Subject: Robot arm for loading trays into coating lines

Hello,

We build vacuum coating lines for moulded trim. Today people lift the trays in and out, three shifts a day. We need a floor-mounted six-axis industrial robot arm with a tray gripper, about 1,000 a year. It is a mid-priced machine: cost counts, but a stopped line costs more.

It must carry 60 kg, gripper included, with the centre of mass up to 150 mm beyond the tool flange and 100 mm off its axis. Reach is 2,033 mm to the wrist centre. The three main axes need at least 90 degrees/s and the wrist axes 220. Stations stand all round, so there can be no dead sector. It should return to a taught point within ±0.1 mm.

Trays are 570 x 370 mm, 42 high, about 3 kg loaded, and lie on flat tables. A 10 mm rim overhangs 26 mm at each short end. Each end face has two slots, 9 wide, 12 high, 14 deep, centred 11.5 mm below the rim and 110 mm off the middle; the rim is notched above them. The bay leaves 850 mm along the tray. We need "open" and "shut" signals.

If power or air fails, arm and tray must stay put. ISO 10218-1 applies: the three main axes need mechanical stops good for full load and speed. No oil may reach the trays. The gripper's lines must be changeable without opening the robot.

Fixed points:
- Floor plate: three pairs of M20 anchors, 120 degrees apart, on 320 mm radius, 7 degrees either side of each pair's middle; two 16 mm pins at two of the middles.
- Tool flange: ISO 9409-1-80-6-M8.
- Our cabinet: 400 V drives on a 24 B heavy-duty connector; 24 V and RS-485 on a 12-pole M23; gripper signals on 8-pole M12. Air at 6 bar.
- Hall: 10 to 40 °C. Mass under 690 kg with gripper. Fixed parts within 600 mm of the turning axis, plugs aside.

Our works machines, welds, grinds, moulds plastics and forms sheet. Foundries, forges, extruders, gear cutters and drive makers supply us.

# The design

## What the load asks of each joint

Reach sets the skeleton. Axis 2 stands 350 mm out and 815 mm up, the link is 850 mm, and the wrist centre lies 820 mm along and 145 mm above axis 3: 350 + 850 + √(820² + 145²) = 2,033 mm. The flange is 170 mm further.

The worst static case is the arm straight out. About axis 2, with estimated masses, the load gives 600 N x 2.00 m = 1,200 N m, the wrist 530, the forearm 940 and the link 650. Cables bring the sum to about 3,430 N m.

At the wrist the load's centre lies √(320² + 100²) = 335 mm from axes 4 and 5: 600 N x 0.335 m = 201 N m, about 210 with the hand.

| Axis | Need, N m | Motor x ratio x 0.8 | Reducer rating |
|---|---|---|---|
| 1 | acceleration only | 22 x 185 x 0.8 = 3,256 | 4,900 |
| 2 | 3,430 | 22 x 231 x 0.8 = 4,065 | 4,900 |
| 3 | about 1,000 | 3,256 | 3,130 |
| 4 | 210 | 4.5 x 80 x 0.8 = 288 | 268 |
| 5 | 210 | 4.5 x 81 x 0.8 = 292 | 245 |
| 6 | 60 | 4.5 x 51 x 0.8 = 184 | 120 |

Axis 2 cannot use axis 3's reducer: 3,130 N m is too little, and so is 3,256 from the motor at 185 to 1. It gets the next size at 231 to 1. Axis 1 takes that size too, for tilt: 3,430 N m + 3,690 N x 0.35 m = 4,700 N m static, without the column itself, against 11,000 allowed. One motor and one bolt pattern serve all three main joints.

## Choices that shape the arm

| Question | Chosen | Alternative, and why it loses |
|---|---|---|
| Holding the arm up | geared motor alone | A balancer could relieve axis 2, but 4,065 N m already covers the static 3,430; it would add a moving part to service |
| Wrist motors | behind the elbow | At the wrist, three 6.4 kg motors add 188 N x 1.14 m = 214 N m to axis 2, and a 116 mm motor makes the wrist bulky |
| Stop of axis 1 | pawl on the base, thrown over by the column | A fixed 44 mm post with two 40 mm buffers at 182 mm radius takes 39 degrees, leaving 321 at most |
| Holding the tray | rails under the end rims | Loose trim covers most of the top, and leaks would let a suction cup drop the tray when the air fails |

## Getting three drives through one forearm

Motor 6 turns a 20 mm centre shaft. Around it run a 32 mm tube for axis 5 and a 52 mm tube for axis 4, belt-driven 1 to 1. The 145 mm offset lifts their 58 mm passage over axis 3's oil chamber, 108 mm in radius, and leaves 8 mm of wall.

Axis 4 has a hollow strain wave reducer. Axes 5 and 6 go on through nested mitre gears, a belt in each cheek of the fork, and cycloidal reducers. The shafts only plug into their drives, the inner two with 3 mm of end play, so twelve screws free the whole wrist.

At top speed motor 2 makes 102 x 231 / 6 = 3,930 rpm of its 4,500. Motor 4 makes 3,470 of the 4,000 its reducer allows in grease.

## Stopping a runaway arm

A striker under the column throws a 344 mm pawl between two polyurethane buffers on the base and meets it at ±186 degrees. The arm brings about 1,750 J, and 2,310 J with the motor's rotor. I estimate 172 kN on the striker and, by the pawl's lever, 172 x 293 / 226 = 223 kN on the buffer. Taken at the buffer's middle, that bends the pawl to 172 kN x 67 mm / 8,070 mm³ = 1,430 MPa, and 450 HB steel yields at about 1,200. The push is spread, which helps, but the pawl must be worked out again and probably made thicker.

Axes 2 and 3 have two block buffers each, which a lug on the link meets end on. At 45 % squeeze the 80 mm buffer of axis 2 takes 85 kN x 36 mm / 2 = 1,530 J. Cast abutments take the blow; the screws only hold the blocks on.

Every motor has a spring-applied brake. Axis 2 holds 43 x 231 = 9,900 N m.

## Picking a tray off a flat table

Two jaws move 30 mm each along the tray's length. Their 20 mm high rails close 2 mm below the rims and 10 mm above the table, and 8 mm pegs enter the slots. Each jaw has two guided cylinders, which pull 650 mm² x 0.6 MPa = 390 N apiece. The valve rests with the jaws shut, and a check valve holds the air in. Switches on one cylinder of each jaw report both ends.

## Materials and processes at 1,000 a year

| Pieces | Material | Process, and what it asks |
|---|---|---|
| Base, column, link arm | ductile iron | sand cast; about 1.5 degrees of draft, mostly 4 mm of stock on machined faces |
| Forearm, wrist body, hand, belt covers, connector box, gripper hub | aluminium A356 | sand cast; light, which counts beyond the elbow |
| Stop striker | 42CrMo4 | investment cast, hardened, seat ground |
| Long shafts, gear shafts, coupling, pawl pin, tool flange | 42CrMo4 | turned; bearing seats ground, flange nickel plated |
| Pulley hub, cartridges, bearing sleeve, pilot ring | C45 | turned |
| Wrist adaptor | 6061-T6 | turned from tube |
| Motor plate | 6061-T6 | laser cut, then milled |
| Gripper bars, ties, cylinder plates, fingers, rails | 6061-T6 | sawn flat bar, drilled |
| Gauge holder | C45 | sawn flat bar, drilled |
| Drum | DC01 | laser cut, rolled |
| Brackets | S355 | laser cut, folded |
| Stop pawl | 450 HB wear steel | laser cut |
| Box lid, nut keeper, gripper brace | 5052-H32 | laser cut; the brace is bent |
| Resolver board, lid gasket | FR4, foam | etched and fitted; laser cut |

Motors, reducers, mitre gears, belts, bearings, seals, buffers, clamps and air parts are bought.

## Cables that survive a full turn

Power, data, air and the gripper's signals enter a box behind the base. Six motor cables, six resolver cables, an earth wire and the tool's air and signal lines leave it in one sleeve. This makes a standing loop inside the drum that rolls as axis 1 turns. Two hoses carry on through the open link and across the forearm. A plugged jumper, clamped at three places, runs from the forearm to the gripper.

## Building and servicing it

The base stands on an open stand, since the column's reducer is bolted from below. Motors 1 and 2, link, forearm and motor 3 follow. The wrist is built on the bench and plugged in, then the plate with motors 5 and 6, and motor 4 last. The cable loop is clamped in the open before the drum closes round it. The front drum sheet comes off for loop, stop and oil drain. Six gauge cartridges give the zero positions.

## Check against the brief

| Target | Verdict |
|---|---|
| 60 kg, 2,033 mm | reach met; static drive torque suffices, with the least margin, 17 %, at axis 5; castings and wrist bearings to be tested |
| 90 and 220 degrees/s | geared for 102 and 245 at the slowest; lifting at full reach at 90 degrees/s takes 3,430 N m x 1.57 rad/s / 0.8 = 6.7 kW from motor 2, rated 4.9, so only in short moves; motor 2's heat over the line's cycle must be worked out, and a larger motor or a balancer fitted if it is too much; to be tested |
| No dead sector | met: 370 degrees |
| ±0.1 mm | to be tested |
| ISO 10218-1, stops at full load and speed | sized by hand, with axis 1's pawl still open; to be tested |
| Holds without power or air | brakes sufficient: 9,900 N m against 3,430 at axis 2, the tightest; jaw air-tightness to be tested |
| No oil on trays | lip seals, O-rings and visible weep grooves; those of axes 2 and 3 let a leak drip, so they need catch cups, which are not in the model yet; to be tested |
| Flat table, 850 mm bay | met: 10 mm clear; 730 mm with jaws open |
| Open and shut signals | met, for each jaw |
| Gripper lines changeable | met from the forearm on, where the jumper is plugged at both ends; missed for the lines inside the arm |
| Under 690 kg | missed: about 770 kg estimated with cables, 80 kg over |
| Within 600 mm | met: 511 mm, at the box lid's corner |
| Floor, flange, cabinet, air | met: anchors and pins on 320 mm radius; six M8 on 80 mm diameter; 24 B, 12-pole M23, 8-pole M12; 6 bar |
| Three shifts, 10 to 40 °C | life of reducers, belts and hoses to be worked out; to be tested |
| Mid price | not costed; needs suppliers' prices at 1,000 a year |

These weak spots stay open, to be mended before release:
- The jumper is a wear part. Near the ends of travel it flexes as on radii of about 24 and 16 mm, where 37 is usual. It needs longer loops.
- The main hoses flex as on 83, 96 and 61 mm at axes 1 to 3, where 100, 131 and 131 are advised. Long swings shorten their life, so wider loops have to be laid out.
- The column's upper buffer abutment is a thick place that may shrink in casting, so the first one should be sectioned there. Small voids are likely in the connector box, where little load passes, and in the gripper hub, which carries gripper and tray: the foundry has to feed the hub better, and the first one should be sectioned too.

Two of the misses need work next. Neither change is in the model that follows, and both hold up its release:
1. Take the gripper's air hose and signal cable out of the sleeve and lead them outside the arm, plugged at both ends, from the box to the forearm's outlets. How their loop follows axis 1 through 370 degrees, within the 600 mm, has to be worked out; it will be more exposed than the one in the drum.
2. Ask the buyer whether 770 kg will do, before the foundry makes patterns. If not, more than 80 kg must come out of base, column and link arm, since 770 is only an estimate; their walls then have to be worked out again for stiffness and the stops' blows.

design.py (build123d, millimetres) builds the pieces and their assembly, and ends with product, the parts list, where each made piece names the folder of its shop programs. Part 1 of 5:

FILE: design.py
"""Six-axis industrial robot, 60 kg at 2033 mm reach, with a tray gripper."""

import math
from bisect import bisect
from functools import cache
from itertools import accumulate
from typing import NamedTuple

from build123d import *


# ---------------------------------------------------------------- axes
# In each link's own frame x is forward, y is to the left and z is up.
SHOULDER_X, SHOULDER_Z = 350, 815  # axis 2 from axis 1 and the floor
LINK_L = 850  # axis 2 to axis 3
ELBOW_UP = 145  # axis 3 to axis 4
FOREARM_L = 820  # axis 3 to the wrist centre
HAND_L = 170  # wrist centre to the flange's face
BASE_TURN = -86  # where the base's front points
ANCHOR_STUB = 6  # the anchors are cut off this far under the sole
POSE = {"A1": 42, "A2": -56, "A3": 73, "A4": 0, "A5": 73, "A6": -44}
RANGES = {"A1": (-185, 185), "A2": (-140, 35), "A3": (-120, 158), "A4": (-350, 350), "A5": (-125, 125), "A6": (-350, 350)}
SPEEDS = {"A1": 128, "A2": 102, "A3": 128, "A4": 260, "A5": 245, "A6": 322}  # degrees a second
ZERO = {"A1": -102, "A2": -90, "A3": 98, "A4": 0, "A5": -90, "A6": 90}  # where each axis's gauge drops into its notch

# ---------------------------------------------------------------- fits and stock
SLIP, EASY = 0.04, 0.1  # play of a small and of a large pilot, off the shaft
SNUG, SHRUNK = 0.01, 0.08  # interference of a bearing, dowel or key, and of a pulley that is put on hot
BOND = 0.02  # play of a seat that is filled with retaining compound
KEY_PLAY = 0.06  # of a keyway that slides: D10
TIGHT = 0.02  # interference of a diamond pin, which must not turn: r6 in H7
DOWEL_TRAVEL = 2  # a dowel's slot is so much longer than wide
DRAFT = 1.5
STOCK = 4  # on machined faces of the castings

# ---------------------------------------------------------------- base and drum
FOOT_R, FOOT_LOBE, FOOT_H = 356, 125, 28  # reach of the three lobes, their radius, thickness
DRUM_D, DRUM_T, DRUM_TOP = 524, 2, 466
SIDE_ARC, BACK_ARC, FRONT_ARC = (87, 179.9), (180.1, 293), (-79, 99)  # degrees: the two sheets that meet behind the box, and the cover that laps them
DRUM_HOLE = 70  # the hose's way to the box
LAP = DRUM_T + 0.2  # the cover lies so much further out, over two coats of powder
PLATE_D, PLATE_Z, PLATE_T = 650, 480, 20  # the column's turning plate

# ---------------------------------------------------------------- axes 1 to 3, which share one motor and one flange
SEAT_Y = -75  # where reducers 2 and 3 bear on column and forearm
OUTPUT_L = 65  # seat to the carrier's face
MOTOR_SEAT = 110  # seat to the motor's flange
LONGER = 12  # reducers 1 and 2 are the next size up: their discs are so much wider
LINK_Y = SEAT_Y - OUTPUT_L
BASE_TOP = PLATE_Z - OUTPUT_L
RING_D = 360  # cast ring under the reducer's flange

# ---------------------------------------------------------------- trailing stop of axis 1, inside the drum
# A striker under the column throws a pawl from one buffer of the base to the other, and meets it there at 186 degrees either way.
STOP_ANGLE, STOP_PAST = 35, 6  # degrees: the pawl's place on the base; how far the striker goes past it
PAWL_X, PAWL_Z, PAWL_LEAN = 157, 112, 3.3
PAWL_L, PAWL_W, PAWL_T, PAWL_R, PAWL_SWING = 300, 44, 25, 21.5, 10.5
PAWL_LIFT, TROUGH = 4, 6  # its washer; the floor beside its pivot lies so much deeper
PAD_L, PAD_T, PAD_H, PAD_AT, PAD_SEAT = 120, 40, 40, 226, 33  # buffers: size, their middle from the pivot, seat of their screws' heads
RIB_R, RIB_ARC, RIB_TOP = 210, 100, 386
STRIKER_X, STRIKER_W, STRIKER_T = (164, 200), 188, 25
NECK_W, NECK_H, TOOTH_X, TOOTH_H = 72, 39, 142, 83
PAWL_RISE = 6  # room over the tip of the pawl, which stands higher in the middle of its swing

# ---------------------------------------------------------------- column
# Rows run up the slope from the plate's middle to the shoulder: place, under side, upper side, left, right, fullness, parting.
COLUMN_ROWS = [
    (-215, -150, 140, -150, 150, 2.6, 0),
    (-110, -150, 170, -212, 204, 2.6, 0),
    (20, -148, 178, -222, 208, 2.8, 0),
    (170, -136, 176, -190, 150, 3.4, 0),
    (320, -156, 182, -146, 76, 4.4, 0),
    (470, -190, 190, -124, 66, 5, 0),
    (676, -191, 191, -112, 62, 5, 0),
]
COLUMN_WALL = 13
SHOULDER_R = 191

# ---------------------------------------------------------------- link arm
# Rows run from axis 2 to axis 3: place, outer side, inner side, half width.
LINK_ROWS = [
    (-178, -222, -150, 178),
    (10, -306, -150, 178),
    (150, -342, -150, 176),
    (300, -346, -146, 166),
    (470, -340, -143, 153),
    (690, -326, -147, 141),
    (840, -306, -150, 135),
    (985, -270, -150, 135),
]
LINK_WALL = 11

# ---------------------------------------------------------------- forearm
# Rows run forward from the motor plate: place, under side, upper side, half width, fullness.
ARM_REAR, ARM_FRONT, ARM_D = -216, 470, 200
ARM_ROWS = [
    (ARM_REAR - STOCK, -180, 244, 74, 5),
    (-120, -180, 260, 90, 4.6),
    (0, -160, 273, 100, 4),
    (100, -122, 275, 102, 3.4),
    (200, -68, 254, 103, 2.9),
    (300, -4, 247, 103, 2.5),
    (385, 37, 246, 101, 2.1),
    (ARM_FRONT + STOCK, 44, 246, 101, 2.1),
]
ARM_WALL = 12
TUNNEL_X, TUNNEL_Z, TUNNEL_L, TUNNEL_W = 268, 72, 124, 70  # the hoses' way through the forearm

# ---------------------------------------------------------------- end stops of axes 2 and 3
# A lug of the link arm meets a block buffer end on. Its steel back lies against a cast abutment, so that its two screws take no blow.
# At full speed and load, with rotor and fall, axis 2 brings 1530 J and axis 3 800 J: 85 and 49 kN at a squeeze of 45 per cent.
STOP_R, STOP_Y, STOP_H = 168, -104, 38  # buffers: inner edge, seat, height
STOP_FACE, STOP_BACK, STOP_SEAT = 4, 14, 31  # their steel face and back, and the seat of their screws' heads
STOP_PLAY, STOP_SQUARE = 1.5, 5  # degrees: from the range's end to the buffer, and on until the lug's flank stands square to it
LUG_Y, LUG_FLOOR = STOP_Y - 5, -168  # the lugs' top, and the inside of the wall under them
ABUTMENT_L = 42  # on the column
STOP_ROOT = 32  # the forearm's wall under its abutment

# ---------------------------------------------------------------- wrist drive in the forearm
MOTOR_PLATE, MOTOR_PLATE_T, MOTOR_PLATE_Z = (420, 148, 48), 15, 32  # length, width and corner; thickness; its middle
KEEPER_T, KEEPER_HOLE = 1, 80  # a sheet on its inner face shuts the motors' nuts in their slots
MOTOR_X = ARM_REAR - KEEPER_T - MOTOR_PLATE_T
MOTOR_PITCH = 125
MOTOR_Z = {6: ELBOW_UP, 5: ELBOW_UP - MOTOR_PITCH, 4: ELBOW_UP - 2 * MOTOR_PITCH}
BELT_PITCH, BELT_W, BELT_BACK, PULLEY_W = 5, 15, 1.2, 20  # HTD 5M
TAKE_UP, NUT_POCKET = 6, 9  # motors 4 and 5 slide so far in their slots, to slacken and tension the belts; their nuts lie so deep
ARM_TEETH, WRIST_TEETH = 40, 30
PULLEY_X = {5: -212, 4: -188}
TUBE_BEARING_X = -92
SNAP_RING, SNAP_GROOVE = (2.3, 1.5), (66.2, 1.6)  # snap ring for bores SB 65, behind that bearing: width, thickness; its groove: diameter, width
WEB_X = TUBE_BEARING_X - 4  # the mouth of the bearing's seat
ADAPTOR_L = 35
HUB_END, COUPLING_END = -124, -165  # the mouths into which the two inner shafts plug
END_PLAY = 3  # the shafts are held at the wrist and float here: the lengths between scatter by 1.4 at worst, and warmth adds 0.4
TUBE_PLAY = 1  # at the outer tube's end, in reducer 4

# ---------------------------------------------------------------- wrist, from its centre
WRIST_REAR, FORK_ROOT, FORK_GAP = -285, -150, 128
WRIST_ROWS = [(WRIST_REAR - STOCK, 82, 82, 2), (-258, 81, 82, 2.2), (-210, 73, 78, 3), (-128, 69, 69, 4.5)]  # place, half height, half width, fullness
CHEEK_R, CHEEK_SWELL, CHEEK_Y, RIM_W = 62, 78, 92, 10
POCKET_Y = 75  # floor of the belt pockets
COVER_H, COVER_T = 19, 4
CROSS_X = -210  # the two cross shafts
WRIST_PULLEY_Y = 85
ROLLER_D, ROLLER_THROW, BELT_DIP = 40, 2.5, 12.8  # a roller on an eccentric bends each wrist belt in by so many degrees
HAND_R, HAND_SEAT = 72, 118
HAND_ROWS = [(-HAND_R, 61, HAND_R, 4), (10, 61, HAND_R, 4), (65, 61, 69, 3.2), (100, 61, 64, 2.3), (HAND_SEAT + STOCK, 61, 62, 2)]  # place, half width, half height, fullness
MODULE, SPIRAL = 2, 35  # mitre gears
CREST_X, CREST_R, CREST_UP, EAR_W = -255, 70, 17, 24  # the crescent on the wrist's back; the ears for the gauges of axes 4 and 5
FORK_STOP_X, FORK_STOP_D, FORK_PIN = -120, 56, (20, 160)  # the hand meets this buffer 1.5 degrees past its range

# ---------------------------------------------------------------- connector box behind the drum
BOX_X, BOX_Z, BOX_L, BOX_W, BOX_H, BOX_WALL = -372, 45, 164, 460, 195, 6
BOARD_L, BOARD_W, BOARD_T, BOARD_Y, STANDOFF_H = 170, 120, 1.6, -134, 10
BOARD_HOLES = [(x * (BOARD_L / 2 - 5), y * (BOARD_W / 2 - 5)) for x in (-1, 0, 1) for y in (-1, 1)]
BOARD_SOCKETS = [(x, y) for y in (44, -44) for x in (-56, 0, 56)]
LID_SIZE, LID_R, LID_T = (BOX_L + 10, BOX_W + 10), 14, 3
GASKET_T, LID_GAP = 3, 2  # spacers leave the foam two thirds of its thickness
GLAND_Z = 110
LOCK_T = 0.7  # serrated washer DIN 6798 A for M6
TRUNK_D, BRANCH_D, HOSE_D = 38, 30, 37  # clamp bores: all cables and the air hose, those that go on, and the two conduits
CLAMP_H, TWIN_H, TWIN_PITCH = 30, 34, 46  # hose centres above a clamp's foot, and apart
JUMPER_D, JUMPER_H, JUMPER_SEAT = 12, 13.5, 18  # the clamps of the gripper's jumper: bore, its centre and the screws' seats above the foot
LOOP_R, RIM_R = 212, 280  # the hose inside the drum, and on the plate
BRACKET_T, BEND_R = 6, 8

# ---------------------------------------------------------------- gripper, from the flange's face, z up
HUB_L, HUB_W, HUB_KNEE, HUB_H, HUB_TOP, HUB_WALL = 236, 264, 68, 114, 120, 7
BAR_W, BAR_T, BAR_L, BAR_Y = 40, 25, 540, 116
TIE_X, TIE_L = 182, 270
BRACE_W, BRACE_T, BRACE_KNEE, BRACE_HEEL, BRACE_TIP = 120, 5, 66, 156, 194
SLIDE_X, SLIDE_L, SLIDE_W, SLIDE_H, STROKE = 196, 76, 48, 116, 30  # guided cylinders
SADDLE_L, SADDLE_W, SADDLE_T, SADDLE_GROOVE = 74, 60, 15, 3  # a plate, keyed on the bar by its groove, carries each cylinder
SLIDE_Y, SLIDE_Z = BAR_Y + (BAR_W + SLIDE_W) / 2 + SADDLE_T - SADDLE_GROOVE, -HUB_H - BAR_T / 2
FINGER_X, FINGER_W, FINGER_T, FINGER_TOP, FINGER_END, FINGER_R = 285, 50, 40, -65, -288, 14
RAIL_W, RAIL_H = 25, 20
PEG_Y, PEG_D, PEG_L = 110, 8, 14  # two pegs in each rail enter the tray as the jaws close
TRAY_W, TRAY_H, TRAY_RIM = 370, 42, 10  # the rails close 2 below its rim, and so 10 above the table
TRAY_CELLS, CELL_W, CELL_DEEP = [(85 * (k - 2.5), 0) for k in range(6)], 80, 12


# ================================================================ frames
def at(origin, z, x=None):
    """A frame at origin whose z points as given."""
    return Plane(origin, x_dir=x or ((0, 0, 1) if z[0] else (1, 0, 0)), z_dir=z).location


def up(z):
    return Pos(0, 0, z)


def down(z):
    return Pos(0, 0, z) * Rot(180, 0, 0)


def polar(r, angle):
    return r * math.cos(math.radians(angle)), r * math.sin(math.radians(angle))


def circle_of(count, d, first=0):
    return [polar(d / 2, first + 360 * k / count) for k in range(count)]


def corners(x, y):
    return [(-x, -y), (x, -y), (x, y), (-x, y)]


FORE, AFT, LEFT, RIGHT, TOP = (1, 0, 0), (-1, 0, 0), (0, 1, 0), (0, -1, 0), (0, 0, 1)
HERE = Location()


def turned_to(axis, angle):
    """A link's frame in that of the link before it."""
    return {
        "A1": Rot(0, 0, angle),
        "A2": Pos(SHOULDER_X, 0, SHOULDER_Z) * Rot(0, angle + 90, 0),
        "A3": Pos(0, 0, LINK_L) * Rot(0, angle - 90, 0),
        "A4": Pos(FOREARM_L, 0, ELBOW_UP) * Rot(angle, 0, 0),
        "A5": Rot(0, angle, 0),
        "A6": Rot(angle, 0, 0) * at((HAND_L, 0, 0), AFT),
    }[axis]


BASE = up(ANCHOR_STUB) * Rot(0, 0, BASE_TURN)
COLUMN = BASE * turned_to("A1", POSE["A1"])
LINK = COLUMN * turned_to("A2", POSE["A2"])
ARM = LINK * turned_to("A3", POSE["A3"])
WRIST = ARM * turned_to("A4", POSE["A4"])
HAND = WRIST * turned_to("A5", POSE["A5"])
TOOL = HAND * turned_to("A6", POSE["A6"])

# A main drive's frame lies on the reducer's seat, with the motor toward +z.
DRIVE_1 = up(PLATE_Z) * Rot(0, 0, -90)  # in the column
DRIVE_2 = at((SHOULDER_X, SEAT_Y, SHOULDER_Z), LEFT)  # in the column
DRIVE_3 = at((0, SEAT_Y, 0), LEFT, AFT)  # in the forearm
SHAFTS = at((0, 0, ELBOW_UP), FORE)  # in the forearm, along axis 4
PLATE_FALL = 1.1  # degrees by which the plate's faces lean from the parting
PLATE_SKIRT = 10  # how far it reaches below the reducer's seat


def on_plate(r, angle, under=False):
    """On or under the column's plate, x pointing outward."""
    x, y = polar(r, angle)
    level, lean = (PLATE_Z - PLATE_SKIRT, y) if under else (PLATE_Z + PLATE_T, -y)
    return up(level) * Rot(math.copysign(PLATE_FALL, lean), 0, 0) * Pos(x, y) * Rot(0, 0, angle) * Rot(180 * under, 0, 0)


# ================================================================ machined features
PITCH = {3: 0.5, 4: 0.7, 5: 0.8, 6: 1, 8: 1.25, 10: 1.5, 12: 1.75, 16: 2, 20: 2.5, 50: 1.5}
CLEAR = {3: 3.4, 4: 4.5, 5: 5.5, 6: 6.6, 8: 9, 10: 11, 12: 13.5, 16: 17.5, 20: 22}
HEAD = {3: (5.5, 2.5), 4: (7, 3), 5: (8.5, 4), 6: (10, 5), 8: (13, 6), 10: (16, 8), 12: (18, 10), 16: (24, 14)}  # ISO 4762: head, key
LEAD = 0.5  # lead-in chamfer of seats and shaft ends
HSS_POINT = 0.3  # of a 118 degree drill, in diameters


class Cut(NamedTuple):
    """A milled face, pocket or bore, d wide and length longer along x, that rises high above its floor."""

    name: str
    floor: Location
    d: float
    high: float
    length: float = 0
    core: float = 0  # what is open already
    fit: bool = False  # H7, with a lead-in
    sunk: bool = False  # deep in a recess
    beside: float = 0  # height of what stands close to it


class Holes(NamedTuple):
    """Like holes that go into a face. kind: "plain" and "tapped through" come out; "drilled", "tapped" and "reamed" are blind."""

    name: str
    face: Location
    spots: list
    d: float
    depth: float
    kind: str = "plain"
    seat: tuple = ()  # counterbore or spot face above the face: diameter, height
    fine: float = 0  # pitch, if it is not the coarse one
    point: float = 0.18  # of a 140 degree drill, in diameters

    @property
    def pitch(self):
        return self.fine or PITCH[self.d]

    @property
    def blind(self):
        return self.kind in ("drilled", "tapped", "reamed")

    @property
    def places(self):
        return [self.face * Pos(*spot) for spot in self.spots]

    @property
    def pilot(self):
        """Diameter and full depth of the drilled hole."""
        if self.kind == "reamed":
            return self.d - 0.2, self.depth + 0.55
        if self.kind in ("plain", "drilled"):
            return self.d, self.depth
        return round(self.d - self.pitch + 0.01, 1), self.depth + 2.5 * self.pitch * self.blind


class Round(NamedTuple):
    """A turned piece along z from start; outside and inside are steps (diameter, where it ends), and cones, which add their last diameter."""

    start: float
    outside: list
    inside: list = []

    def contour(self, inner=False):
        """Points (radius, z) from end to end, with the standing edges chamfered."""
        steps, way = (self.inside, -1) if inner else (self.outside, 1)
        points, z, sizes = [], self.start, [(d, *cone) for d, _, *cone in steps]
        for k, (d, end, *cone) in enumerate(steps):
            drops = [way * (d - sizes[j][near]) / 2 if 0 <= j < len(steps) else 2 * LEAD for j, near in ((k - 1, -1), (k + 1, 0))]
            first, last = (max(drop, 0) if drop < LEAD else min(drop - LEAD, LEAD) for drop in drops)
            if cone:
                points += [(d / 2, z), (cone[0] / 2, end)]
            else:
                points += [(d / 2 - way * first, z), (d / 2, z + LEAD * bool(first)), (d / 2, end - LEAD * bool(last)), (d / 2 - way * last, end)]
            z = end
        return [p for k, p in enumerate(points) if not k or math.dist(p, points[k - 1]) > 0.02]


class Key(NamedTuple):
    """A parallel key to DIN 6885: width, height, length, depth of its seat in the shaft."""

    w: float
    h: float
    length: float
    sunk: float

    def reach(self, bore):
        return bore / 2 - self.sunk + self.h + 0.2


class Motor(NamedTuple):
    """An AC servo with an IEC 60072 flange."""

    size: float
    length: float
    circle: float
    pilot: float
    screw: float
    flange: float
    shaft: float
    shaft_l: float
    key: Key
    sockets: tuple  # power and resolver, from the flange


class Gauge(NamedTuple):
    """A zeroing cartridge, screwed through a wall; its sprung pin reaches from the seat to just over a notch pin on the other link."""

    seat: Location
    reach: float
    wall: float
    proud: float  # of the notch pin
    turns: bool  # it is on the link that the axis turns

    @property
    def holes(self):
        if self.wall < 20:
            return [Holes("gauge", self.seat, [(0, 0)], 12, self.wall, "tapped through")]
        return [Holes("gauge", self.seat, [(0, 0)], 12, 14, "tapped"), Holes("gauge's stem", self.seat, [(0, 0)], 10.3, self.wall)]


class Stop(NamedTuple):
    """The two buffers of axis 2 or 3, and the lug that meets them."""

    axis: Location  # on their seats, facing the link
    ends: tuple  # where the lug points at the ends of the range
    width: float  # of the polyurethane
    length: float
    lug: float  # width of its inner end
    flare: float  # of its flanks, in degrees

    @property
    def places(self):
        """The middle of each buffer's back, x pointing at the lug."""
        lead = self.flare + STOP_SQUARE
        face = Vector(STOP_R, -self.lug / 2).rotate(Axis.Z, lead).Y
        back = STOP_FACE + self.length + STOP_BACK - face
        return [self.axis * Rot(0, 0, end + way * (STOP_PLAY + lead)) * Pos(STOP_R + self.width / 2, way * back) * Rot(0, 0, -90 * way)
                for end, way in zip(sorted(self.ends), (-1, 1))]

    @property
    def bolts(self):
        return [(STOP_BACK / 2, way * (self.width / 2 - 10)) for way in (-1, 1)]

    @property
    def cuts(self):
        return [Cut("buffer seat", place * Pos(STOP_BACK, 0) * Rot(0, 0, 90), 2 * STOP_BACK, STOP_H + 1, self.width + 14) for place in self.places]

    @property
    def holes(self):
        return [Holes("buffer", place, self.bolts, 6, 21, "tapped") for place in self.places]


GAUGE_R, GAUGE_GAP, NOTCH_PIN = 206, 1, (6, 12)  # radius on axes 2 and 3; gap under a pin at rest; diameter and length
STRIKER = Rot(0, 0, STOP_ANGLE + 180) * up(PLATE_Z)  # in the column
HOLDER_X, HOLDER_Y, HOLDER_W, HOLDER_T = (96, 168), 63, 20, 8  # the bar on the hand that carries the gauge of axis 6
GAUGES = {
    "A1": Gauge(Pos(-192, 0, RIB_TOP + 167), 160, 84, 6, True),  # through the column's foot, close beside the striker
    "A2": Gauge(at((SHOULDER_X, 3, SHOULDER_Z + GAUGE_R), LEFT, TOP), 110, 103, 1, False),
    "A3": Gauge(Rot(0, 90 - ZERO["A3"], 0) * at((0, 3, -GAUGE_R), LEFT, TOP), 110, 103, 1, True),
    "A4": Gauge(at((CREST_X, 0, 94), FORE), 53, CREST_X - WRIST_REAR, 6, True),
    "A5": Gauge(at((0, -82, 75), RIGHT, TOP), 19, 18, 1, False),
    "A6": Gauge(at((157, HOLDER_Y + HOLDER_T, 0), LEFT), 19, HOLDER_T, 1, False),
}


def notch(axis):
    """The top of an axis's notch pin, in the frame of the link that has it."""
    gauge, across = GAUGES[axis], turned_to(axis, ZERO[axis])
    return (across if gauge.turns else across.inverse()) * gauge.seat * up(-gauge.reach - GAUGE_GAP)


def notch_hole(axis, frame=HERE):
    (d, length), proud = NOTCH_PIN, GAUGES[axis].proud
    return Holes("notch pin", frame * notch(axis) * up(-proud), [(0, 0)], d, length - proud, "reamed")


def oil_port(face, deep, kind="plain"):
    """An oil way that a taper plug M10 x 1 closes."""
    return [Holes("taper plug", face, [(0, 0)], 10, 10, "tapped", fine=1), Holes("oil way", face, [(0, 0)], 9, deep, kind, point=HSS_POINT)]


def dowel_slot(place, d, deep):
    """A slot along the place's x, which holds a dowel by its flanks only."""
    return Cut("dowel slot", place * up(-deep), d + SNUG + SLIP, deep + 0.5, DOWEL_TRAVEL)


SMALL_KEY, LOW_KEY, LONG_KEY = Key(5, 5, 12, 3), Key(8, 5, 18, 2.5), Key(6, 6, 18, 3.5)
MAIN = Motor(192, 255, 215, 180, 12, 13, 32, 58, Key(10, 8, 45, 5), (165, 228))  # FF215
SMALL = Motor(116, 168, 115, 95, 8, 10, 19, 40, Key(6, 6, 32, 3.5), (45, 140))  # FF115
LONG_SHAFT = SMALL._replace(shaft_l=PULLEY_X[4] + PULLEY_W - MOTOR_X, key=Key(6, 6, 56, 3.5))  # motor 4's reaches through its pulley

# Bolt circles that reducers share with their housings.
CASE_D, CASE_T, CASE_PILOT, CARRIER_PILOT = 325, 25, 284, 100
CASE_BOLTS, CARRIER_BOLTS, CARRIER_DOWEL = circle_of(24, 304, 7.5), circle_of(12, 164, 15), [(64, 0)]
CARRIER_PIN_IN = 12  # how deep the pin that clocks a carrier sits in base or link
FLANGE_T = 28  # of base and link under the carrier's bolts
BOLTS_4, OUTPUT_4, PILOT_4 = circle_of(12, 158), circle_of(8, 100, 22.5), 140
ADAPTOR_BOLTS = [polar(93, side + angle) for side in (0, 180) for angle in (-38, -25, -12, 12, 25, 38)]  # where a driver passes the wrist's cheeks and ear
BOLTS_5, OUTPUT_5 = circle_of(12, 122), circle_of(6, 76, 30)
BOLTS_6, OUTPUT_6, DOWELS_6 = circle_of(12, 110, 15), circle_of(6, 34, 30), [polar(29, -60), polar(29, 60)]
PIN_IN, PIN_OUT = 10.5, 6  # depths of the two holes for a dowel 6 x 16
DIAMOND_LAND, DIAMOND_FLANK = {6: 1.5, 10: 2.5}, 30  # a diamond pin's head: width of its two lands, by its diameter, and the slope of its flanks in degrees
CARTRIDGE_BOLTS = circle_of(4, 87)
TOOL_BOLTS, TOOL_DOWEL = circle_of(6, 80, 30), [(40, 0)]  # ISO 9409-1-80-6-M8
OIL_PLUGS, ELBOW_PLUGS = (90, -90), (180, -90)  # degrees round a main motor; axis 3 is filled from the front, away from the wrist's shafts


def drive_cuts(drive, longer=0):
    back = drive * up(longer)
    return [
        Cut("reducer face", drive * down(0), CASE_D + 7, STOCK + 1, core=CASE_PILOT - 10, beside=STOP_H + SEAT_Y - STOP_Y),
        Cut("reducer pilot", back * down(26), CASE_PILOT, 26 + longer, core=210, fit=True),
        Cut("datum bore", back * down(SEAL_Z + 1), 64, 15, core=58, fit=True),  # bored with the pilot; the motor's side is trued to it
        Cut("motor face", back * up(MOTOR_SEAT), 239, STOCK + 1, core=58, sunk=True),
        Cut("motor pilot", back * up(MOTOR_SEAT - 5), MAIN.pilot, 5, core=58, fit=True),
        Cut("seal seat", back * up(SEAL_Z), 72, MOTOR_SEAT - 5 - SEAL_Z, core=58, fit=True),
    ]


def drive_holes(drive, longer=0, plugs=OIL_PLUGS):
    return [
        Holes("reducer bolts", drive * down(0), CASE_BOLTS, 12, 23, "tapped"),
        Holes("motor bolts", drive * up(MOTOR_SEAT + longer), circle_of(4, MAIN.circle, 45), 12, 20, "tapped"),
        Holes("oil plugs", drive * up(MOTOR_SEAT + longer), [polar(106, angle) for angle in plugs], 10, 34, "tapped through"),
    ]


def weep_groove(drive, angle):
    """Oil that passes the shaft seal runs out under the motor's flange, where it is seen."""
    return Cut("weep groove", drive * Rot(0, 0, angle) * Pos(MAIN.pilot / 2 + 6, 0, MOTOR_SEAT - 6), 12, 6, 24, sunk=True)


SEAL_Z = 94

# Base
ANCHORS = Holes("anchor bolts", up(FOOT_H - 2), [polar(320, lobe + side) for lobe in (0, 120, 240) for side in (-7, 7)], 22, FOOT_H - 2, seat=(44, 3))
BASE_CARRIER = Holes("carrier bolts", down(BASE_TOP - FLANGE_T), CARRIER_BOLTS, CLEAR[16], FLANGE_T, seat=(28, 4))
BOX_BOLTS = corners(25, 40)
BASE_CLAMP = Rot(0, 0, 128) * Pos(LOOP_R - 4, 0, FOOT_H)
CLAMP_BOLTS, TWIN_BOLTS, JUMPER_BOLTS = ([(-x, 0), (x, 0)] for x in (26, 21, 10))
DRUM_SCREW_Z, LAP_Z = FOOT_H + 14, 400
SIDE_SCREWS, BACK_SCREWS = ([(angle, DRUM_SCREW_Z) for angle in pair] for pair in ((115, 160), (200, 260)))  # angle, height
LAP_FEET, LAP_TOPS = ([(angle, z) for angle in (SIDE_ARC[0] + 6, BACK_ARC[1] - 6)] for z in (DRUM_SCREW_Z, LAP_Z))
CLINCH_D = 6.4
SIDE_HOLES, BACK_HOLES = ([(CLEAR[6], [*row, foot]), (CLINCH_D, [top]), (DRUM_HOLE, [(180, GLAND_Z)])] for row, foot, top in zip((SIDE_SCREWS, BACK_SCREWS), LAP_FEET, LAP_TOPS))
FRONT_HOLES = [(CLEAR[6], LAP_FEET + LAP_TOPS)]


def on_drum(spots, out=0):
    return [Rot(0, 0, angle) * at((DRUM_D / 2 + out, 0, z), FORE) for angle, z in spots]


PAWL_PIVOT = Pos(PAWL_X, 0, PAWL_Z) * Rot(0, -PAWL_LEAN, 0) * at((0, 0, 0), FORE)
PAWL_SEAT = Rot(0, 0, STOP_ANGLE) * PAWL_PIVOT
PAWL_EYE = Holes("pivot", up(PAWL_T), [(0, 0)], 25, PAWL_T)
PAWL_HOLE = Holes("pawl pin", PAWL_SEAT, [(0, 0)], 24, 37, "reamed")
PAWL_PIN = Round(-34, [(PAWL_HOLE.d + SLIP, 0), (PAWL_EYE.d - EASY, PAWL_LIFT + PAWL_T + 0.5), (35, 35)])
PULLER_HOLE = Holes("puller", up(35), [(0, 0)], 8, 12, "tapped")
PADS = [PAWL_SEAT * Rot(0, 0, way * PAWL_SWING) * Pos(PAD_AT, way * (PAWL_W + PAD_T) / 2, -TROUGH) * Rot(0, 0, 90 - 90 * way) for way in (-1, 1)]
PAD_BOLTS = [(-40, PAD_T / 2 - 8), (40, PAD_T / 2 - 8)]
DRAIN, DRAIN_R, DRAIN_RING = Rot(0, 0, -30), 102, (12, 2)  # the oil of axis 1 runs down through the carrier and out of the stem's rim
DRAIN_PORT = DRAIN * at((136.5, 0, BASE_TOP - 15), FORE)
BASE_EARTH = Holes("earth screw", up(FOOT_H - 2), [polar(285, 140)], 8, 18, "tapped", (20, 3))  # for the cabinet's bonding conductor
BASE_TOOLING = Holes("tooling and drain holes", up(FOOT_H), circle_of(4, 430, 20), 8.5, FOOT_H + STOCK)
BASE_CUTS = [
    Cut("sole", down(0), 2 * FOOT_R + 8, STOCK + 1, core=470),
    Cut("tongue", Pos(BOX_X - 16, 0) * Rot(0, 0, 90) * down(0), 90, STOCK + 1, 110),
    Cut("carrier face", up(BASE_TOP), 280, STOCK + 1, core=86),
    Cut("clamp seat", BASE_CLAMP * Pos(20, 0) * Rot(0, 0, 90), 38, 24, 22),
    Cut("carrier pilot", up(BASE_TOP - 8), CARRIER_PILOT, 8, core=86, fit=True),
]
BASE_HOLES = [
    ANCHORS,
    BASE_CARRIER,
    BASE_EARTH,
    PAWL_HOLE,
    notch_hole("A1")._replace(point=HSS_POINT),
    Holes("oil way", DRAIN * up(BASE_TOP), [(DRAIN_R, 0)], 8, 15, "drilled"),
    *oil_port(DRAIN_PORT, 40, "drilled"),
    *[Holes("buffer", place, PAD_BOLTS, 6, 20, "tapped") for place in PADS],
    Holes("floor's locating pins", up(FOOT_H), [polar(320, 120), polar(320, 240)], 16, FOOT_H + 1, "reamed"),
    Holes("dowel", up(BASE_TOP), CARRIER_DOWEL, 10, CARRIER_PIN_IN, "reamed"),
    Holes("box", Pos(BOX_X, 0, BOX_Z), BOX_BOLTS, 8, 18, "tapped"),
    Holes("hose clamp", BASE_CLAMP, CLAMP_BOLTS, 6, 12, "tapped"),
    *[Holes("drum", place, [(0, 0)], 6, 16, "tapped through") for place in on_drum(SIDE_SCREWS + BACK_SCREWS + LAP_FEET, -DRUM_T)],
]

# Column
SHOULDER_STOP = Stop(at((SHOULDER_X, STOP_Y, SHOULDER_Z), RIGHT), [-end for end in RANGES["A2"]], 70, 80, 92, 25)
STRIKER_MIDDLE = sum(STRIKER_X) / 2
STRIKER_SCREWS = Holes("screws", down(-STRIKER_T), [(STRIKER_MIDDLE, -53), (STRIKER_MIDDLE, 53)], CLEAR[16], STRIKER_T)
STRIKER_DOWELS = Holes("dowels", HERE, [(STRIKER_MIDDLE, -76), (STRIKER_MIDDLE, 76)], 16 + SNUG + SLIP, 18.5, "reamed")  # ground to slide on; blind, so that the dowels can't drop out
LIFT_PADS, LIFT_PITCH = [at((50, -205, 570), RIGHT), at((50, 220, 570), LEFT)], 80  # for fork pockets or swivel hoist rings
UNDER_CLAMPS = [on_plate(LOOP_R + 10, a, under=True) for a in (145, 258)]
RIM_CLAMPS = [on_plate(RIM_R, a) for a in (56, 150)]
COLUMN_BRACKET = on_plate(236, 260)
COLUMN_EARTH = on_plate(310, 86)
BRACKET_BOLTS = [(48, -22), (48, 22)]
COLUMN_TOOLING = Holes("tooling holes", up(PLATE_Z + PLATE_T), circle_of(4, 610, 40), 8.5, 32)
HOSE_SLOT = Pos(166, -174) * Rot(0, 0, 28) * down(PLATE_Z + PLATE_T)
COLUMN_CUTS = [
    Cut("reducer face", down(PLATE_Z), RING_D, PLATE_SKIRT + 0.5, core=CASE_PILOT - 10),
    Cut("striker seat", STRIKER * Pos(STRIKER_MIDDLE, 0) * Rot(0, 0, 90) * down(0), 44, PLATE_SKIRT + 0.5, STRIKER_W - 24),
    *drive_cuts(DRIVE_1, LONGER)[1:],
    *drive_cuts(DRIVE_2, LONGER),
    weep_groove(DRIVE_2 * up(LONGER), 78),
    *[Cut("lifting pad", place, 52, STOCK + 1, LIFT_PITCH) for place in LIFT_PADS],
]
COLUMN_HOLES = [
    *drive_holes(DRIVE_1, LONGER),
    *drive_holes(DRIVE_2, LONGER),
    *SHOULDER_STOP.holes,
    *GAUGES["A1"].holes,
    *GAUGES["A2"].holes,
    Holes("striker", STRIKER * down(0), STRIKER_SCREWS.spots, 16, 29, "tapped"),
    Holes("striker's dowels", STRIKER * down(0), STRIKER_DOWELS.spots, 16, 22, "reamed", point=HSS_POINT),
    *[Holes("lifting gear", place, [(-LIFT_PITCH / 2, 0), (LIFT_PITCH / 2, 0)], 20, 30, "tapped") for place in LIFT_PADS],
    *[Holes("hose clamp", place, CLAMP_BOLTS, 6, 11, "tapped") for place in UNDER_CLAMPS + RIM_CLAMPS],
    Holes("hose bracket", COLUMN_BRACKET, BRACKET_BOLTS, 6, 12, "tapped"),
    Holes("earth screw", COLUMN_EARTH, [(0, 0)], 6, 12, "tapped"),
]

# Link arm
LINK_FACES = [at((0, LINK_Y, z), LEFT, TOP) for z in (0, LINK_L)]
LINK_CARRIERS = [Holes("carrier bolts", face * down(-FLANGE_T), CARRIER_BOLTS, CLEAR[16], FLANGE_T, seat=(28, 4)) for face in LINK_FACES]
LINK_PAD = 14  # wall under the screws of the two hose clamps
LINK_CLAMPS = [Holes("hose clamp", at((0, y, z), RIGHT), TWIN_BOLTS, CLEAR[6], LINK_PAD) for y, z in ((-340, 215), (-324, 650))]
LINK_EARTH = Holes("earth screw", LINK_CARRIERS[0].face * up(3), [(108, 0)], 6, 12, "tapped")
LINK_TOOLING = Holes("tooling holes", at((0, LINK_Y, 0), LEFT), [(x, -z) for x in (-70, 70) for z in (170, 690)], 8.5, 210)
LINK_CUTS = [
    *[Cut("carrier face", face, d, STOCK + 2, core=86) for face, d in zip(LINK_FACES, (336, 262))],
    *[Cut("carrier pilot", face * up(-8), CARRIER_PILOT, 8, core=86, fit=True) for face in LINK_FACES],
    *[Cut("screw seat", holes.face, 22, 8, 42) for holes in LINK_CLAMPS],
]
LINK_HOLES = [*LINK_CARRIERS, *LINK_CLAMPS, LINK_EARTH, notch_hole("A2"), notch_hole("A3"), *[Holes("dowel", face, CARRIER_DOWEL, 10, CARRIER_PIN_IN, "reamed") for face in LINK_FACES]]

# Forearm
ELBOW_STOP = Stop(at((0, STOP_Y, 0), RIGHT), [180 + end for end in RANGES["A3"]], 44, 72, 36, 15)
ARM_BOSSES = [Pos(160, 0, 270), Pos(425, 0, 249)]  # spare threads, each shut by a screw
ARM_PADS = [Pos(-100, 0, 268), Pos(255, 0, 258)]  # for the user's equipment
ARM_STUDS = [at((x, -106, z), RIGHT) for x, z in ((345, 185), (365, 115))]
ARM_LUGS, LUG_D, LUG_EYE, LUG_END = [(175, -10), (145, 135), (-195, 75)], 30, 122, 134  # lugs on its left side, by which it is bolted to its fixtures
ARM_TOOLING = {  # for the set-ups on end and on the side
    "X": [Holes("tooling hole", at((x + LUG_D / 2 + 1, LUG_EYE, z), FORE), [(0, 0)], 8.5, LUG_D + 2) for x, z in ARM_LUGS],
    "Y": [Holes("tooling hole", pad * at((11, way * 62, -10), (0, way, 0)), [(0, 0)], 8.5, 62) for pad in ARM_PADS for way in (-1, 1)],
}
ARM_EARTH = at((-170, 106, -15), LEFT)
ARM_PLUG, PLUG_D = at((-125, -92, 165), RIGHT), 36
BELT_WINDOW, WINDOW_D = at((-160, 86, -100), LEFT), 50  # belt 4 is led onto its pulley and its tension is measured through it
LEAK_HOLE = Holes("leak check", Pos(402, 0, ELBOW_UP) * Rot(143, 0, 0) * up(108), [(0, 0)], 25, ARM_WALL + 7)  # oil past the wrist's seals shows here
ARM_BRACKET = at((TUNNEL_X, 106, TUNNEL_Z + TWIN_H), LEFT, TOP)
ARM_OUTLET = at((440, 106, 135), LEFT, AFT)  # air and signals for the tool end here
ARM_ANGLES = (ARM_BRACKET, ARM_OUTLET)
ARM_CLAMP = at((-60, 106, 185), LEFT, TOP)
PLATE_BOLTS = [(z, way * y) for z, y in ((205, 54), (82, 60), (-42, 60), (-115, 60)) for way in (-1, 1)]
PLATE_DOWELS = Holes("motor plate's dowels", at((ARM_REAR, 0, 0), AFT), [(ELBOW_UP, -61), (ELBOW_UP, 61)], 8, 11, "reamed", point=HSS_POINT)  # they centre motor 6
ARM_CUTS = [
    *drive_cuts(DRIVE_3),
    weep_groove(DRIVE_3, -102),
    Cut("rear face", at((ARM_REAR, 0, MOTOR_PLATE_Z), AFT), 160, STOCK + 1, 400),
    Cut("bearing face", SHAFTS * down(WEB_X), 74, STOCK + 1, core=56, sunk=True),
    Cut("bearing seat", SHAFTS * down(TUBE_BEARING_X + 7), 65 + BOND, TUBE_BEARING_X + 7 - WEB_X, core=56, fit=True, sunk=True),
    Cut("front face", SHAFTS * up(ARM_FRONT), ARM_D + 8, STOCK + 1, core=138),
    Cut("adaptor pilot", SHAFTS * up(ARM_FRONT - 8), 158, 8, core=138, fit=True),
    Cut("plug seat", ARM_PLUG, 54, STOCK + 1),
    Cut("inspection hole", ARM_PLUG * up(-34), PLUG_D, 34),
    Cut("window seat", BELT_WINDOW, 74, STOCK + 1),
    Cut("belt window", BELT_WINDOW * up(-28), WINDOW_D, 28),
    *[Cut("boss", place, 32, STOCK + 1) for place in [*ARM_STUDS, *ARM_BOSSES, ARM_EARTH, ARM_CLAMP]],
    *[Cut("pad", place * Rot(0, 0, 90), 50, STOCK + 1, 125) for place in ARM_PADS],
    *[Cut("bracket pad", place * Pos(38, 0) * Rot(0, 0, 90), 56, STOCK + 1, 40) for place in ARM_ANGLES],
]
ARM_GROOVE = Cut("snap ring groove", SHAFTS * down(TUBE_BEARING_X), *SNAP_GROOVE, core=65)
ARM_HOLES = [
    *drive_holes(DRIVE_3, plugs=ELBOW_PLUGS),
    *GAUGES["A3"].holes,
    LEAK_HOLE,
    Holes("motor plate", at((ARM_REAR, 0, 0), AFT), PLATE_BOLTS, 8, 20, "tapped"),
    PLATE_DOWELS,
    Holes("adaptor", SHAFTS * up(ARM_FRONT), ADAPTOR_BOLTS, 6, 17, "tapped"),
    *ELBOW_STOP.holes,
    *[Holes("stud", place, [(0, 0)], 8, 12, "tapped") for place in ARM_BOSSES + ARM_STUDS],
    *[Holes("equipment", place, [(0, -45), (0, 45)], 8, 12, "tapped") for place in ARM_PADS],
    Holes("hose clamp", ARM_CLAMP, [(0, 0)], 6, 12, "tapped"),
    Holes("earth screw", ARM_EARTH, [(0, 0)], 6, 12, "tapped"),
    *[Holes("bracket", place, BRACKET_BOLTS, 6, 12, "tapped") for place in ARM_ANGLES],
]

# Motor plate: x along the row of motors, z toward them
PLATE_SCREWS = Holes("forearm", up(7), PLATE_BOLTS, CLEAR[8], 7, seat=(14, MOTOR_PLATE_T - 7))
MOTOR_BOLTS = circle_of(4, SMALL.circle, 45)
SLIDING_BOLTS = [(MOTOR_Z[axis] + x, y) for axis in (4, 5) for x, y in MOTOR_BOLTS]
MOTOR_HOLES = [
    Cut("motor pilot", Pos(MOTOR_Z[6], 0, -1), SMALL.pilot, MOTOR_PLATE_T + 1, core=90, fit=True),
    *[Cut("pulley slot", Pos(MOTOR_Z[axis], 0, -1), 72, MOTOR_PLATE_T + 1, TAKE_UP, core=66) for axis in (4, 5)],
]
PLATE_SOCKET = Holes("dowel", down(0), PLATE_DOWELS.spots[:1], PLATE_DOWELS.d, 9, "reamed")  # the other dowel has a slot that points at it

MOTOR_PLATE_CUTS = [
    *MOTOR_HOLES,
    *[Cut("pilot slot", Pos(MOTOR_Z[axis], 0, MOTOR_PLATE_T - 4.5), SMALL.pilot + EASY, 5, TAKE_UP, core=70) for axis in (4, 5)],
    *[Cut("screw slot", Pos(*bolt, NUT_POCKET - 1), 8.5, MOTOR_PLATE_T - NUT_POCKET + 1.5, TAKE_UP) for bolt in SLIDING_BOLTS],
    *[Cut("nut slot", Pos(*bolt) * down(NUT_POCKET), 13.2, NUT_POCKET + 0.5, TAKE_UP + 6) for bolt in SLIDING_BOLTS],
    dowel_slot(PLATE_SOCKET.face * Pos(*PLATE_DOWELS.spots[1]) * Rot(0, 0, 90), PLATE_SOCKET.d, PLATE_SOCKET.depth),
]
KEEPER_SCREWS = Holes("nut keeper", down(0), [(MOTOR_Z[axis] + MOTOR_PITCH / 2, 0) for axis in (4, 5)], 4, 10, "tapped")
MOTOR_PLATE_HOLES = [
    PLATE_SCREWS,
    KEEPER_SCREWS,
    PLATE_SOCKET,
    Holes("motor 6", Pos(MOTOR_Z[6], 0, MOTOR_PLATE_T), MOTOR_BOLTS, 8, MOTOR_PLATE_T, "tapped through"),
]
KEEPER_HOLES = [(KEEPER_HOLE, [(z, 0) for z in MOTOR_Z.values()]), (CLEAR[8], PLATE_BOLTS + PLATE_DOWELS.spots), (CLEAR[4], KEEPER_SCREWS.spots)]


# Belts
def pitch_r(teeth):
    return teeth * BELT_PITCH / (2 * math.pi)


def belt_point(teeth, centres, dip, s, h=0):
    """The point s along a belt's pitch line, from the start of its straight strand, and h outside it."""
    x, y, angle = 0, -pitch_r(teeth), 0
    for length, curve in belt_legs(teeth, centres, dip):
        run = min(s, length)
        chord = 2 * math.sin(run * curve / 2) / curve if curve else run
        x, y = x + chord * math.cos(angle + run * curve / 2), y + chord * math.sin(angle + run * curve / 2)
        s, angle = s - run, angle + run * curve
    return x + h * math.sin(angle), y - h * math.cos(angle)


def belt_legs(teeth, centres, dip):
    """Length and curvature of each stretch of a belt round two like pulleys; a roller bends one strand in by dip."""
    r, roller, lean = pitch_r(teeth), ROLLER_D / 2 + BELT_BACK, math.radians(dip)
    wrap, slant = (r * (math.pi + lean), 1 / r), ((centres / 2 - (r + roller) * math.sin(lean)) / math.cos(lean), 0)
    return [(centres, 0), wrap, *([slant, (2 * roller * lean, -1 / roller), slant] if dip else [(centres, 0)]), wrap]


WRIST_BELT = (WRIST_TEETH, -CROSS_X, BELT_DIP)
ROLLER_SPOT = belt_point(*WRIST_BELT, (sum(length for length, _ in belt_legs(*WRIST_BELT)) - CROSS_X) / 2, ROLLER_D / 2 + BELT_BACK)


# Wrist body and its covers; side is 1 on the left and -1 on the right
def cheek(side, y, x=0):
    return at((x, side * y, 0), (0, side, 0))


def cover_bolts(side):
    last = CHEEK_SWELL if side > 0 else CHEEK_R
    return [(CROSS_X * k / 3, way * ((CHEEK_R if k else last) - RIM_W / 2)) for k in range(4) for way in (-1, 1)]


def cover_screws(side):
    return Holes("screws", up(6), cover_bolts(side), CLEAR[4], 6)


def cover_seats(side):
    return [Cut("screw seat", p * Pos(0, math.copysign(4, p.position.Y)) * Rot(0, 0, 90), 10, COVER_H - 6, 8) for p in cover_screws(side).places]


CARTRIDGES = [cheek(1, 0, CROSS_X), cheek(-1, 0, CROSS_X), cheek(-1, 0)]  # axis 5's cross shaft; axis 6's first and second
WRIST_INSIDE = [  # reached through the rear bore
    Cut("screw seats", at((WRIST_REAR + 22, 0, 0), AFT), 115, 5, core=78),
    Cut("cap seat", at((FORK_ROOT + 1, 0, 0), AFT), 115, 18, core=108),
]
WRIST_CUTS = [
    Cut("rear face", at((WRIST_REAR, 0, 0), AFT), 220, STOCK + 1, core=68),
    Cut("reducer pilot", at((WRIST_REAR + 21, 0, 0), AFT), 78, 21, core=68, fit=True),
    *[Cut("cover face", cheek(side, CHEEK_Y, CROSS_X / 2), 164, STOCK + 1, -CROSS_X) for side in (1, -1)],
    *[Cut("belt pocket", cheek(side, POCKET_Y, CROSS_X / 2), 2 * (CHEEK_R - RIM_W), CHEEK_Y - POCKET_Y, -CROSS_X) for side in (1, -1)],
    Cut("reducer pocket", cheek(1, POCKET_Y), 2 * (CHEEK_SWELL - RIM_W), CHEEK_Y - POCKET_Y, core=100),
    Cut("reducer bore", cheek(1, 62), 110, POCKET_Y - 62, fit=True),
    *[Cut("cartridge bore", place * up(y), 78, POCKET_Y - y, fit=True) for place, y in zip(CARTRIDGES, (40, 40, 62))],
]
WRIST_SCREWS = Holes("reducer 4", at((WRIST_REAR, 0, 0), AFT), OUTPUT_4, CLEAR[8], 21)
WRIST_HOLES = [
    WRIST_SCREWS,
    Holes("reducer 5", cheek(1, POCKET_Y), BOLTS_5, 5, 11, "tapped through"),
    *[Holes("cartridge", place * up(POCKET_Y), CARTRIDGE_BOLTS, 4, 11, "tapped") for place in CARTRIDGES[:2]],
    Holes("cartridge", CARTRIDGES[2] * up(POCKET_Y), CARTRIDGE_BOLTS, 4, 11, "tapped through"),
    *[Holes("belt roller", cheek(side, POCKET_Y, CROSS_X + ROLLER_THROW), [ROLLER_SPOT], 8, 11, "tapped through") for side in (1, -1)],
    *[Holes("cover", cheek(side, CHEEK_Y), cover_bolts(side), 4, 12, "tapped") for side in (1, -1)],
    Holes("stop pin", cheek(-1, POCKET_Y, FORK_STOP_X), [(0, 0)], FORK_PIN[0], 2 * POCKET_Y + 1, "reamed"),
]
WRIST_PORTS = [Pos(CROSS_X, 0) * place for place in (up(73.5), down(-73.5))]  # the gear chamber is half filled with gear oil, and drained, here
WRIST_JIG_HOLES = [*GAUGES["A4"].holes, *GAUGES["A5"].holes, *[Holes("taper plug", port, [(0, 0)], 10, 15, "tapped through", fine=1) for port in WRIST_PORTS]]
COVER_CUTS = [Cut("sealing face", Pos(CROSS_X / 2, 0) * down(0), 164, 3, -CROSS_X)]
COVER_CLAMP = Pos(-70, 0, COVER_H + 4) * Rot(0, 0, -45)  # a pad on the left cover holds the jumper between its two loops
COVER_PAD = Cut("clamp pad", COVER_CLAMP, 54, 3)
COVER_THREADS = Holes("jumper clamp", COVER_CLAMP, JUMPER_BOLTS, 6, COVER_T + 4, "tapped through")

# Hand
SUPPORT_Y, BEARING_Z, CIRCLIP_Z, CIRCLIP_GROOVE = 53, 55, 77, (37, 1.6)  # the hand's support bearing; a gear shaft's two bearings; DIN 472, 35 x 1.5
HAND_SEAL, GEAR_SEAL = (45, 62, 8), (20, 30, 5)  # lip seals on the pivot cartridge's nose, and on each gear shaft: shaft, seat, width
HAND_CUTS = [
    Cut("room for reducer 5", cheek(1, 38), 114, 24, core=50),
    Cut("mouth of the gear chamber", cheek(1, 37), 60, 1, core=50, fit=True),
    Cut("holder's seat", cheek(1, HOLDER_Y, HOLDER_X[0] + 12), 44, STOCK + 1),
    Cut("support bearing", cheek(-1, SUPPORT_Y), 65 + BOND, 7.5, core=50, fit=True),
    Cut("seal seat", cheek(-1, SUPPORT_Y - 9), HAND_SEAL[1], 9, core=50, fit=True),
    Cut("gear chamber and pilot of reducer 5", cheek(-1, -39), 60, SUPPORT_Y + 30, core=50, fit=True),
    Cut("reducer face", at((HAND_SEAT, 0, 0), FORE), 140, STOCK + 1, core=88),
    Cut("reducer pilot", at((84, 0, 0), FORE), 98, HAND_SEAT - 84, core=24, fit=True),
    Cut("pinion bearings", at((BEARING_Z, 0, 0), FORE), 35, 84 - BEARING_Z, core=24, fit=True),
    Cut("pinion's seal", at((BEARING_Z - 7, 0, 0), FORE), GEAR_SEAL[1], 7, core=24, fit=True),
]
HAND_GROOVE = Cut("circlip groove", at((CIRCLIP_Z, 0, 0), FORE), *CIRCLIP_GROOVE, core=35)
HOLDER_SCREWS = Holes("screws", cheek(1, HOLDER_Y + HOLDER_T), [(HOLDER_X[0] + 5, 0), (HAND_SEAT - 6, 0)], 5.1, HOLDER_T)
HAND_HOLES = [
    Holes("reducer 5", cheek(1, 38), OUTPUT_5, 8, 20, "tapped"),
    Holes("reducer 6", at((HAND_SEAT, 0, 0), FORE), BOLTS_6, 5, 12, "tapped"),
    Holes("gauge holder", cheek(1, HOLDER_Y), HOLDER_SCREWS.spots, 5, 9.5, "tapped"),
    notch_hole("A5"),
]
HAND_PORTS = [up(HAND_R), down(-HAND_R)]  # 90 cm3 of fluid grease NLGI 00 half fill the sealed gear chamber; warm, its air rises by 0.2 bar
HAND_JIG_HOLES = [hole for port in HAND_PORTS for hole in oil_port(port, 44)]

# Turned pieces. The three long shafts, the hub and the coupling are measured from axis 3, cross shafts and cartridge from their gear's apex
ADAPTOR = Round(-6, [(158 - EASY, 0), (ARM_D, ADAPTOR_L)], [(PILOT_4, ADAPTOR_L)])
ADAPTOR_SCREWS = Holes("forearm", up(ADAPTOR_L), ADAPTOR_BOLTS, CLEAR[6], ADAPTOR_L)
ADAPTOR_HOLES = [ADAPTOR_SCREWS, Holes("reducer 4", up(ADAPTOR_L), BOLTS_4, 6, 16, "tapped"), notch_hole("A4", (SHAFTS * up(ARM_FRONT)).inverse())]
SLEEVE_D, SLEEVE_END, REAR_SEAT_X = 45, -105, HUB_END + END_PLAY  # the middle tube's rear bearing slides in a sleeve in the outer tube
BEARING_SLEEVE = Round(HUB_END, [(SLEEVE_D - SLIP, SLEEVE_END - 1), (SLEEVE_D - SLIP, SLEEVE_END, 44.7)], [(42 + SLIP, SLEEVE_END - 5), (42 + SLIP, SLEEVE_END, 43.8)])
OUTER_TUBE = Round(
    PULLEY_X[4],
    [(48 + SHRUNK, PULLEY_X[4] + PULLEY_W), (49.5, TUBE_BEARING_X - 2), (50 + SNUG, TUBE_BEARING_X + 7), (52, 452), (50 - SLIP, 485 - TUBE_PLAY)],
    [(SLEEVE_D, SLEEVE_END), (44, 485 - TUBE_PLAY)],
)
DOG_W = 10  # the outer tube's slot, which takes the dogs of reducer 4
TRACK_X, TUBE_SEAT_X, SHAFT_SEAT_X = 504, 543, 571  # where the middle tube's seal track, its front bearing and that of the centre shaft begin
MIDDLE_TUBE = Round(
    -160,
    [(30 - SLIP, REAR_SEAT_X - 1), (30 + SNUG, REAR_SEAT_X + 7), (32, TRACK_X), (32 - 0.16, TUBE_SEAT_X), (30 + SNUG, TUBE_SEAT_X + 7), (30 - BOND, 580)],
    [(27 + BOND, -156), (25, -155), (22, SHAFT_SEAT_X), (24 + BOND, 580)],
)
CENTRE_SHAFT = Round(-189, [(16, -186, 19 + SNUG), (19 + SNUG, COUPLING_END + END_PLAY), (19.95, -150), (20, 562), (17.5, SHAFT_SEAT_X), (15 + SNUG, 580), (15 - BOND, 596)])
PULLEY_HUB = Round(
    PULLEY_X[5],
    [(52 + SHRUNK, PULLEY_X[5] + PULLEY_W), (56, -190), (41, HUB_END)],
    [(42 + SLIP, PULLEY_X[5] + 7), (38, -203), (34, MIDDLE_TUBE.start), (30, HUB_END - 3), (30, HUB_END, 33)],
)
COUPLING = Round(-226, [(33, PULLEY_X[5]), (30 + SNUG, PULLEY_X[5] + 8), (29.5, COUPLING_END)], [(19.05, COUPLING_END)])  # a 3/4 inch reamer: motor and shaft slide in
COUPLING_SCREW = Holes("set screw", at((-16.5, 0, -220), AFT), [(0, 0)], 4, 7.5, "tapped through")
CARTRIDGE = Round(48, [(46, SUPPORT_Y), (54, 64), (78 - SLIP, POCKET_Y), (96, 82)], [(GEAR_SEAL[1], BEARING_Z), (35, 82)])
NOSE_D = HAND_SEAL[0] - SLIP  # the cartridge on axis 5 also carries the hand's seal and support bearing
PIVOT_CARTRIDGE = Round(40, [(42, 43, NOSE_D), (NOSE_D, SUPPORT_Y), (50 + SNUG, 60), *CARTRIDGE.outside[1:]], [(32, 47), *CARTRIDGE.inside])
CARTRIDGE_GROOVE = (74.8, 67, 69.7)  # for an O-ring 74 x 2: diameter, from, to
CARTRIDGE_SCREWS = Holes("screws", up(82), CARTRIDGE_BOLTS, CLEAR[4], 7)
SHAFT_END, SHIM = 97, 0.5  # a shim behind each gear shaft's shoulder is chosen to set the backlash
JOURNALS = [(20 - SLIP, BEARING_Z - SHIM), (15 + SNUG, CIRCLIP_Z), (15 - SLIP, SHAFT_END)]  # seal track, bearings, pulley
WHEEL_SHAFT = Round(23, [(20 - BOND, 45), (24, 47), *JOURNALS])
PINION_SHAFT = Round(14, [(15 - BOND, 30), *JOURNALS])
END_SCREW = Holes("end screw", up(SHAFT_END), [(0, 0)], 6, 13, "tapped")
KEY_SEATS = {  # key, the shaft's diameter, the key's middle
    "middle tube": [(LOW_KEY, 30, -144), (LOW_KEY, 30, 560)],
    "centre shaft": [(LONG_KEY, 19, -175), (SMALL_KEY, 15, 588)],
    "wheel shaft": [(LONG_KEY, 20, 34), (SMALL_KEY, 15, 87)],
    "pinion shaft": [(SMALL_KEY, 15, 22), (SMALL_KEY, 15, 87)],
}
TOOL_FLANGE = Round(-25, [(100, 0)], [(70, -22), (20, -14), (50, 0)])  # ISO 9409-1-80-6-M8
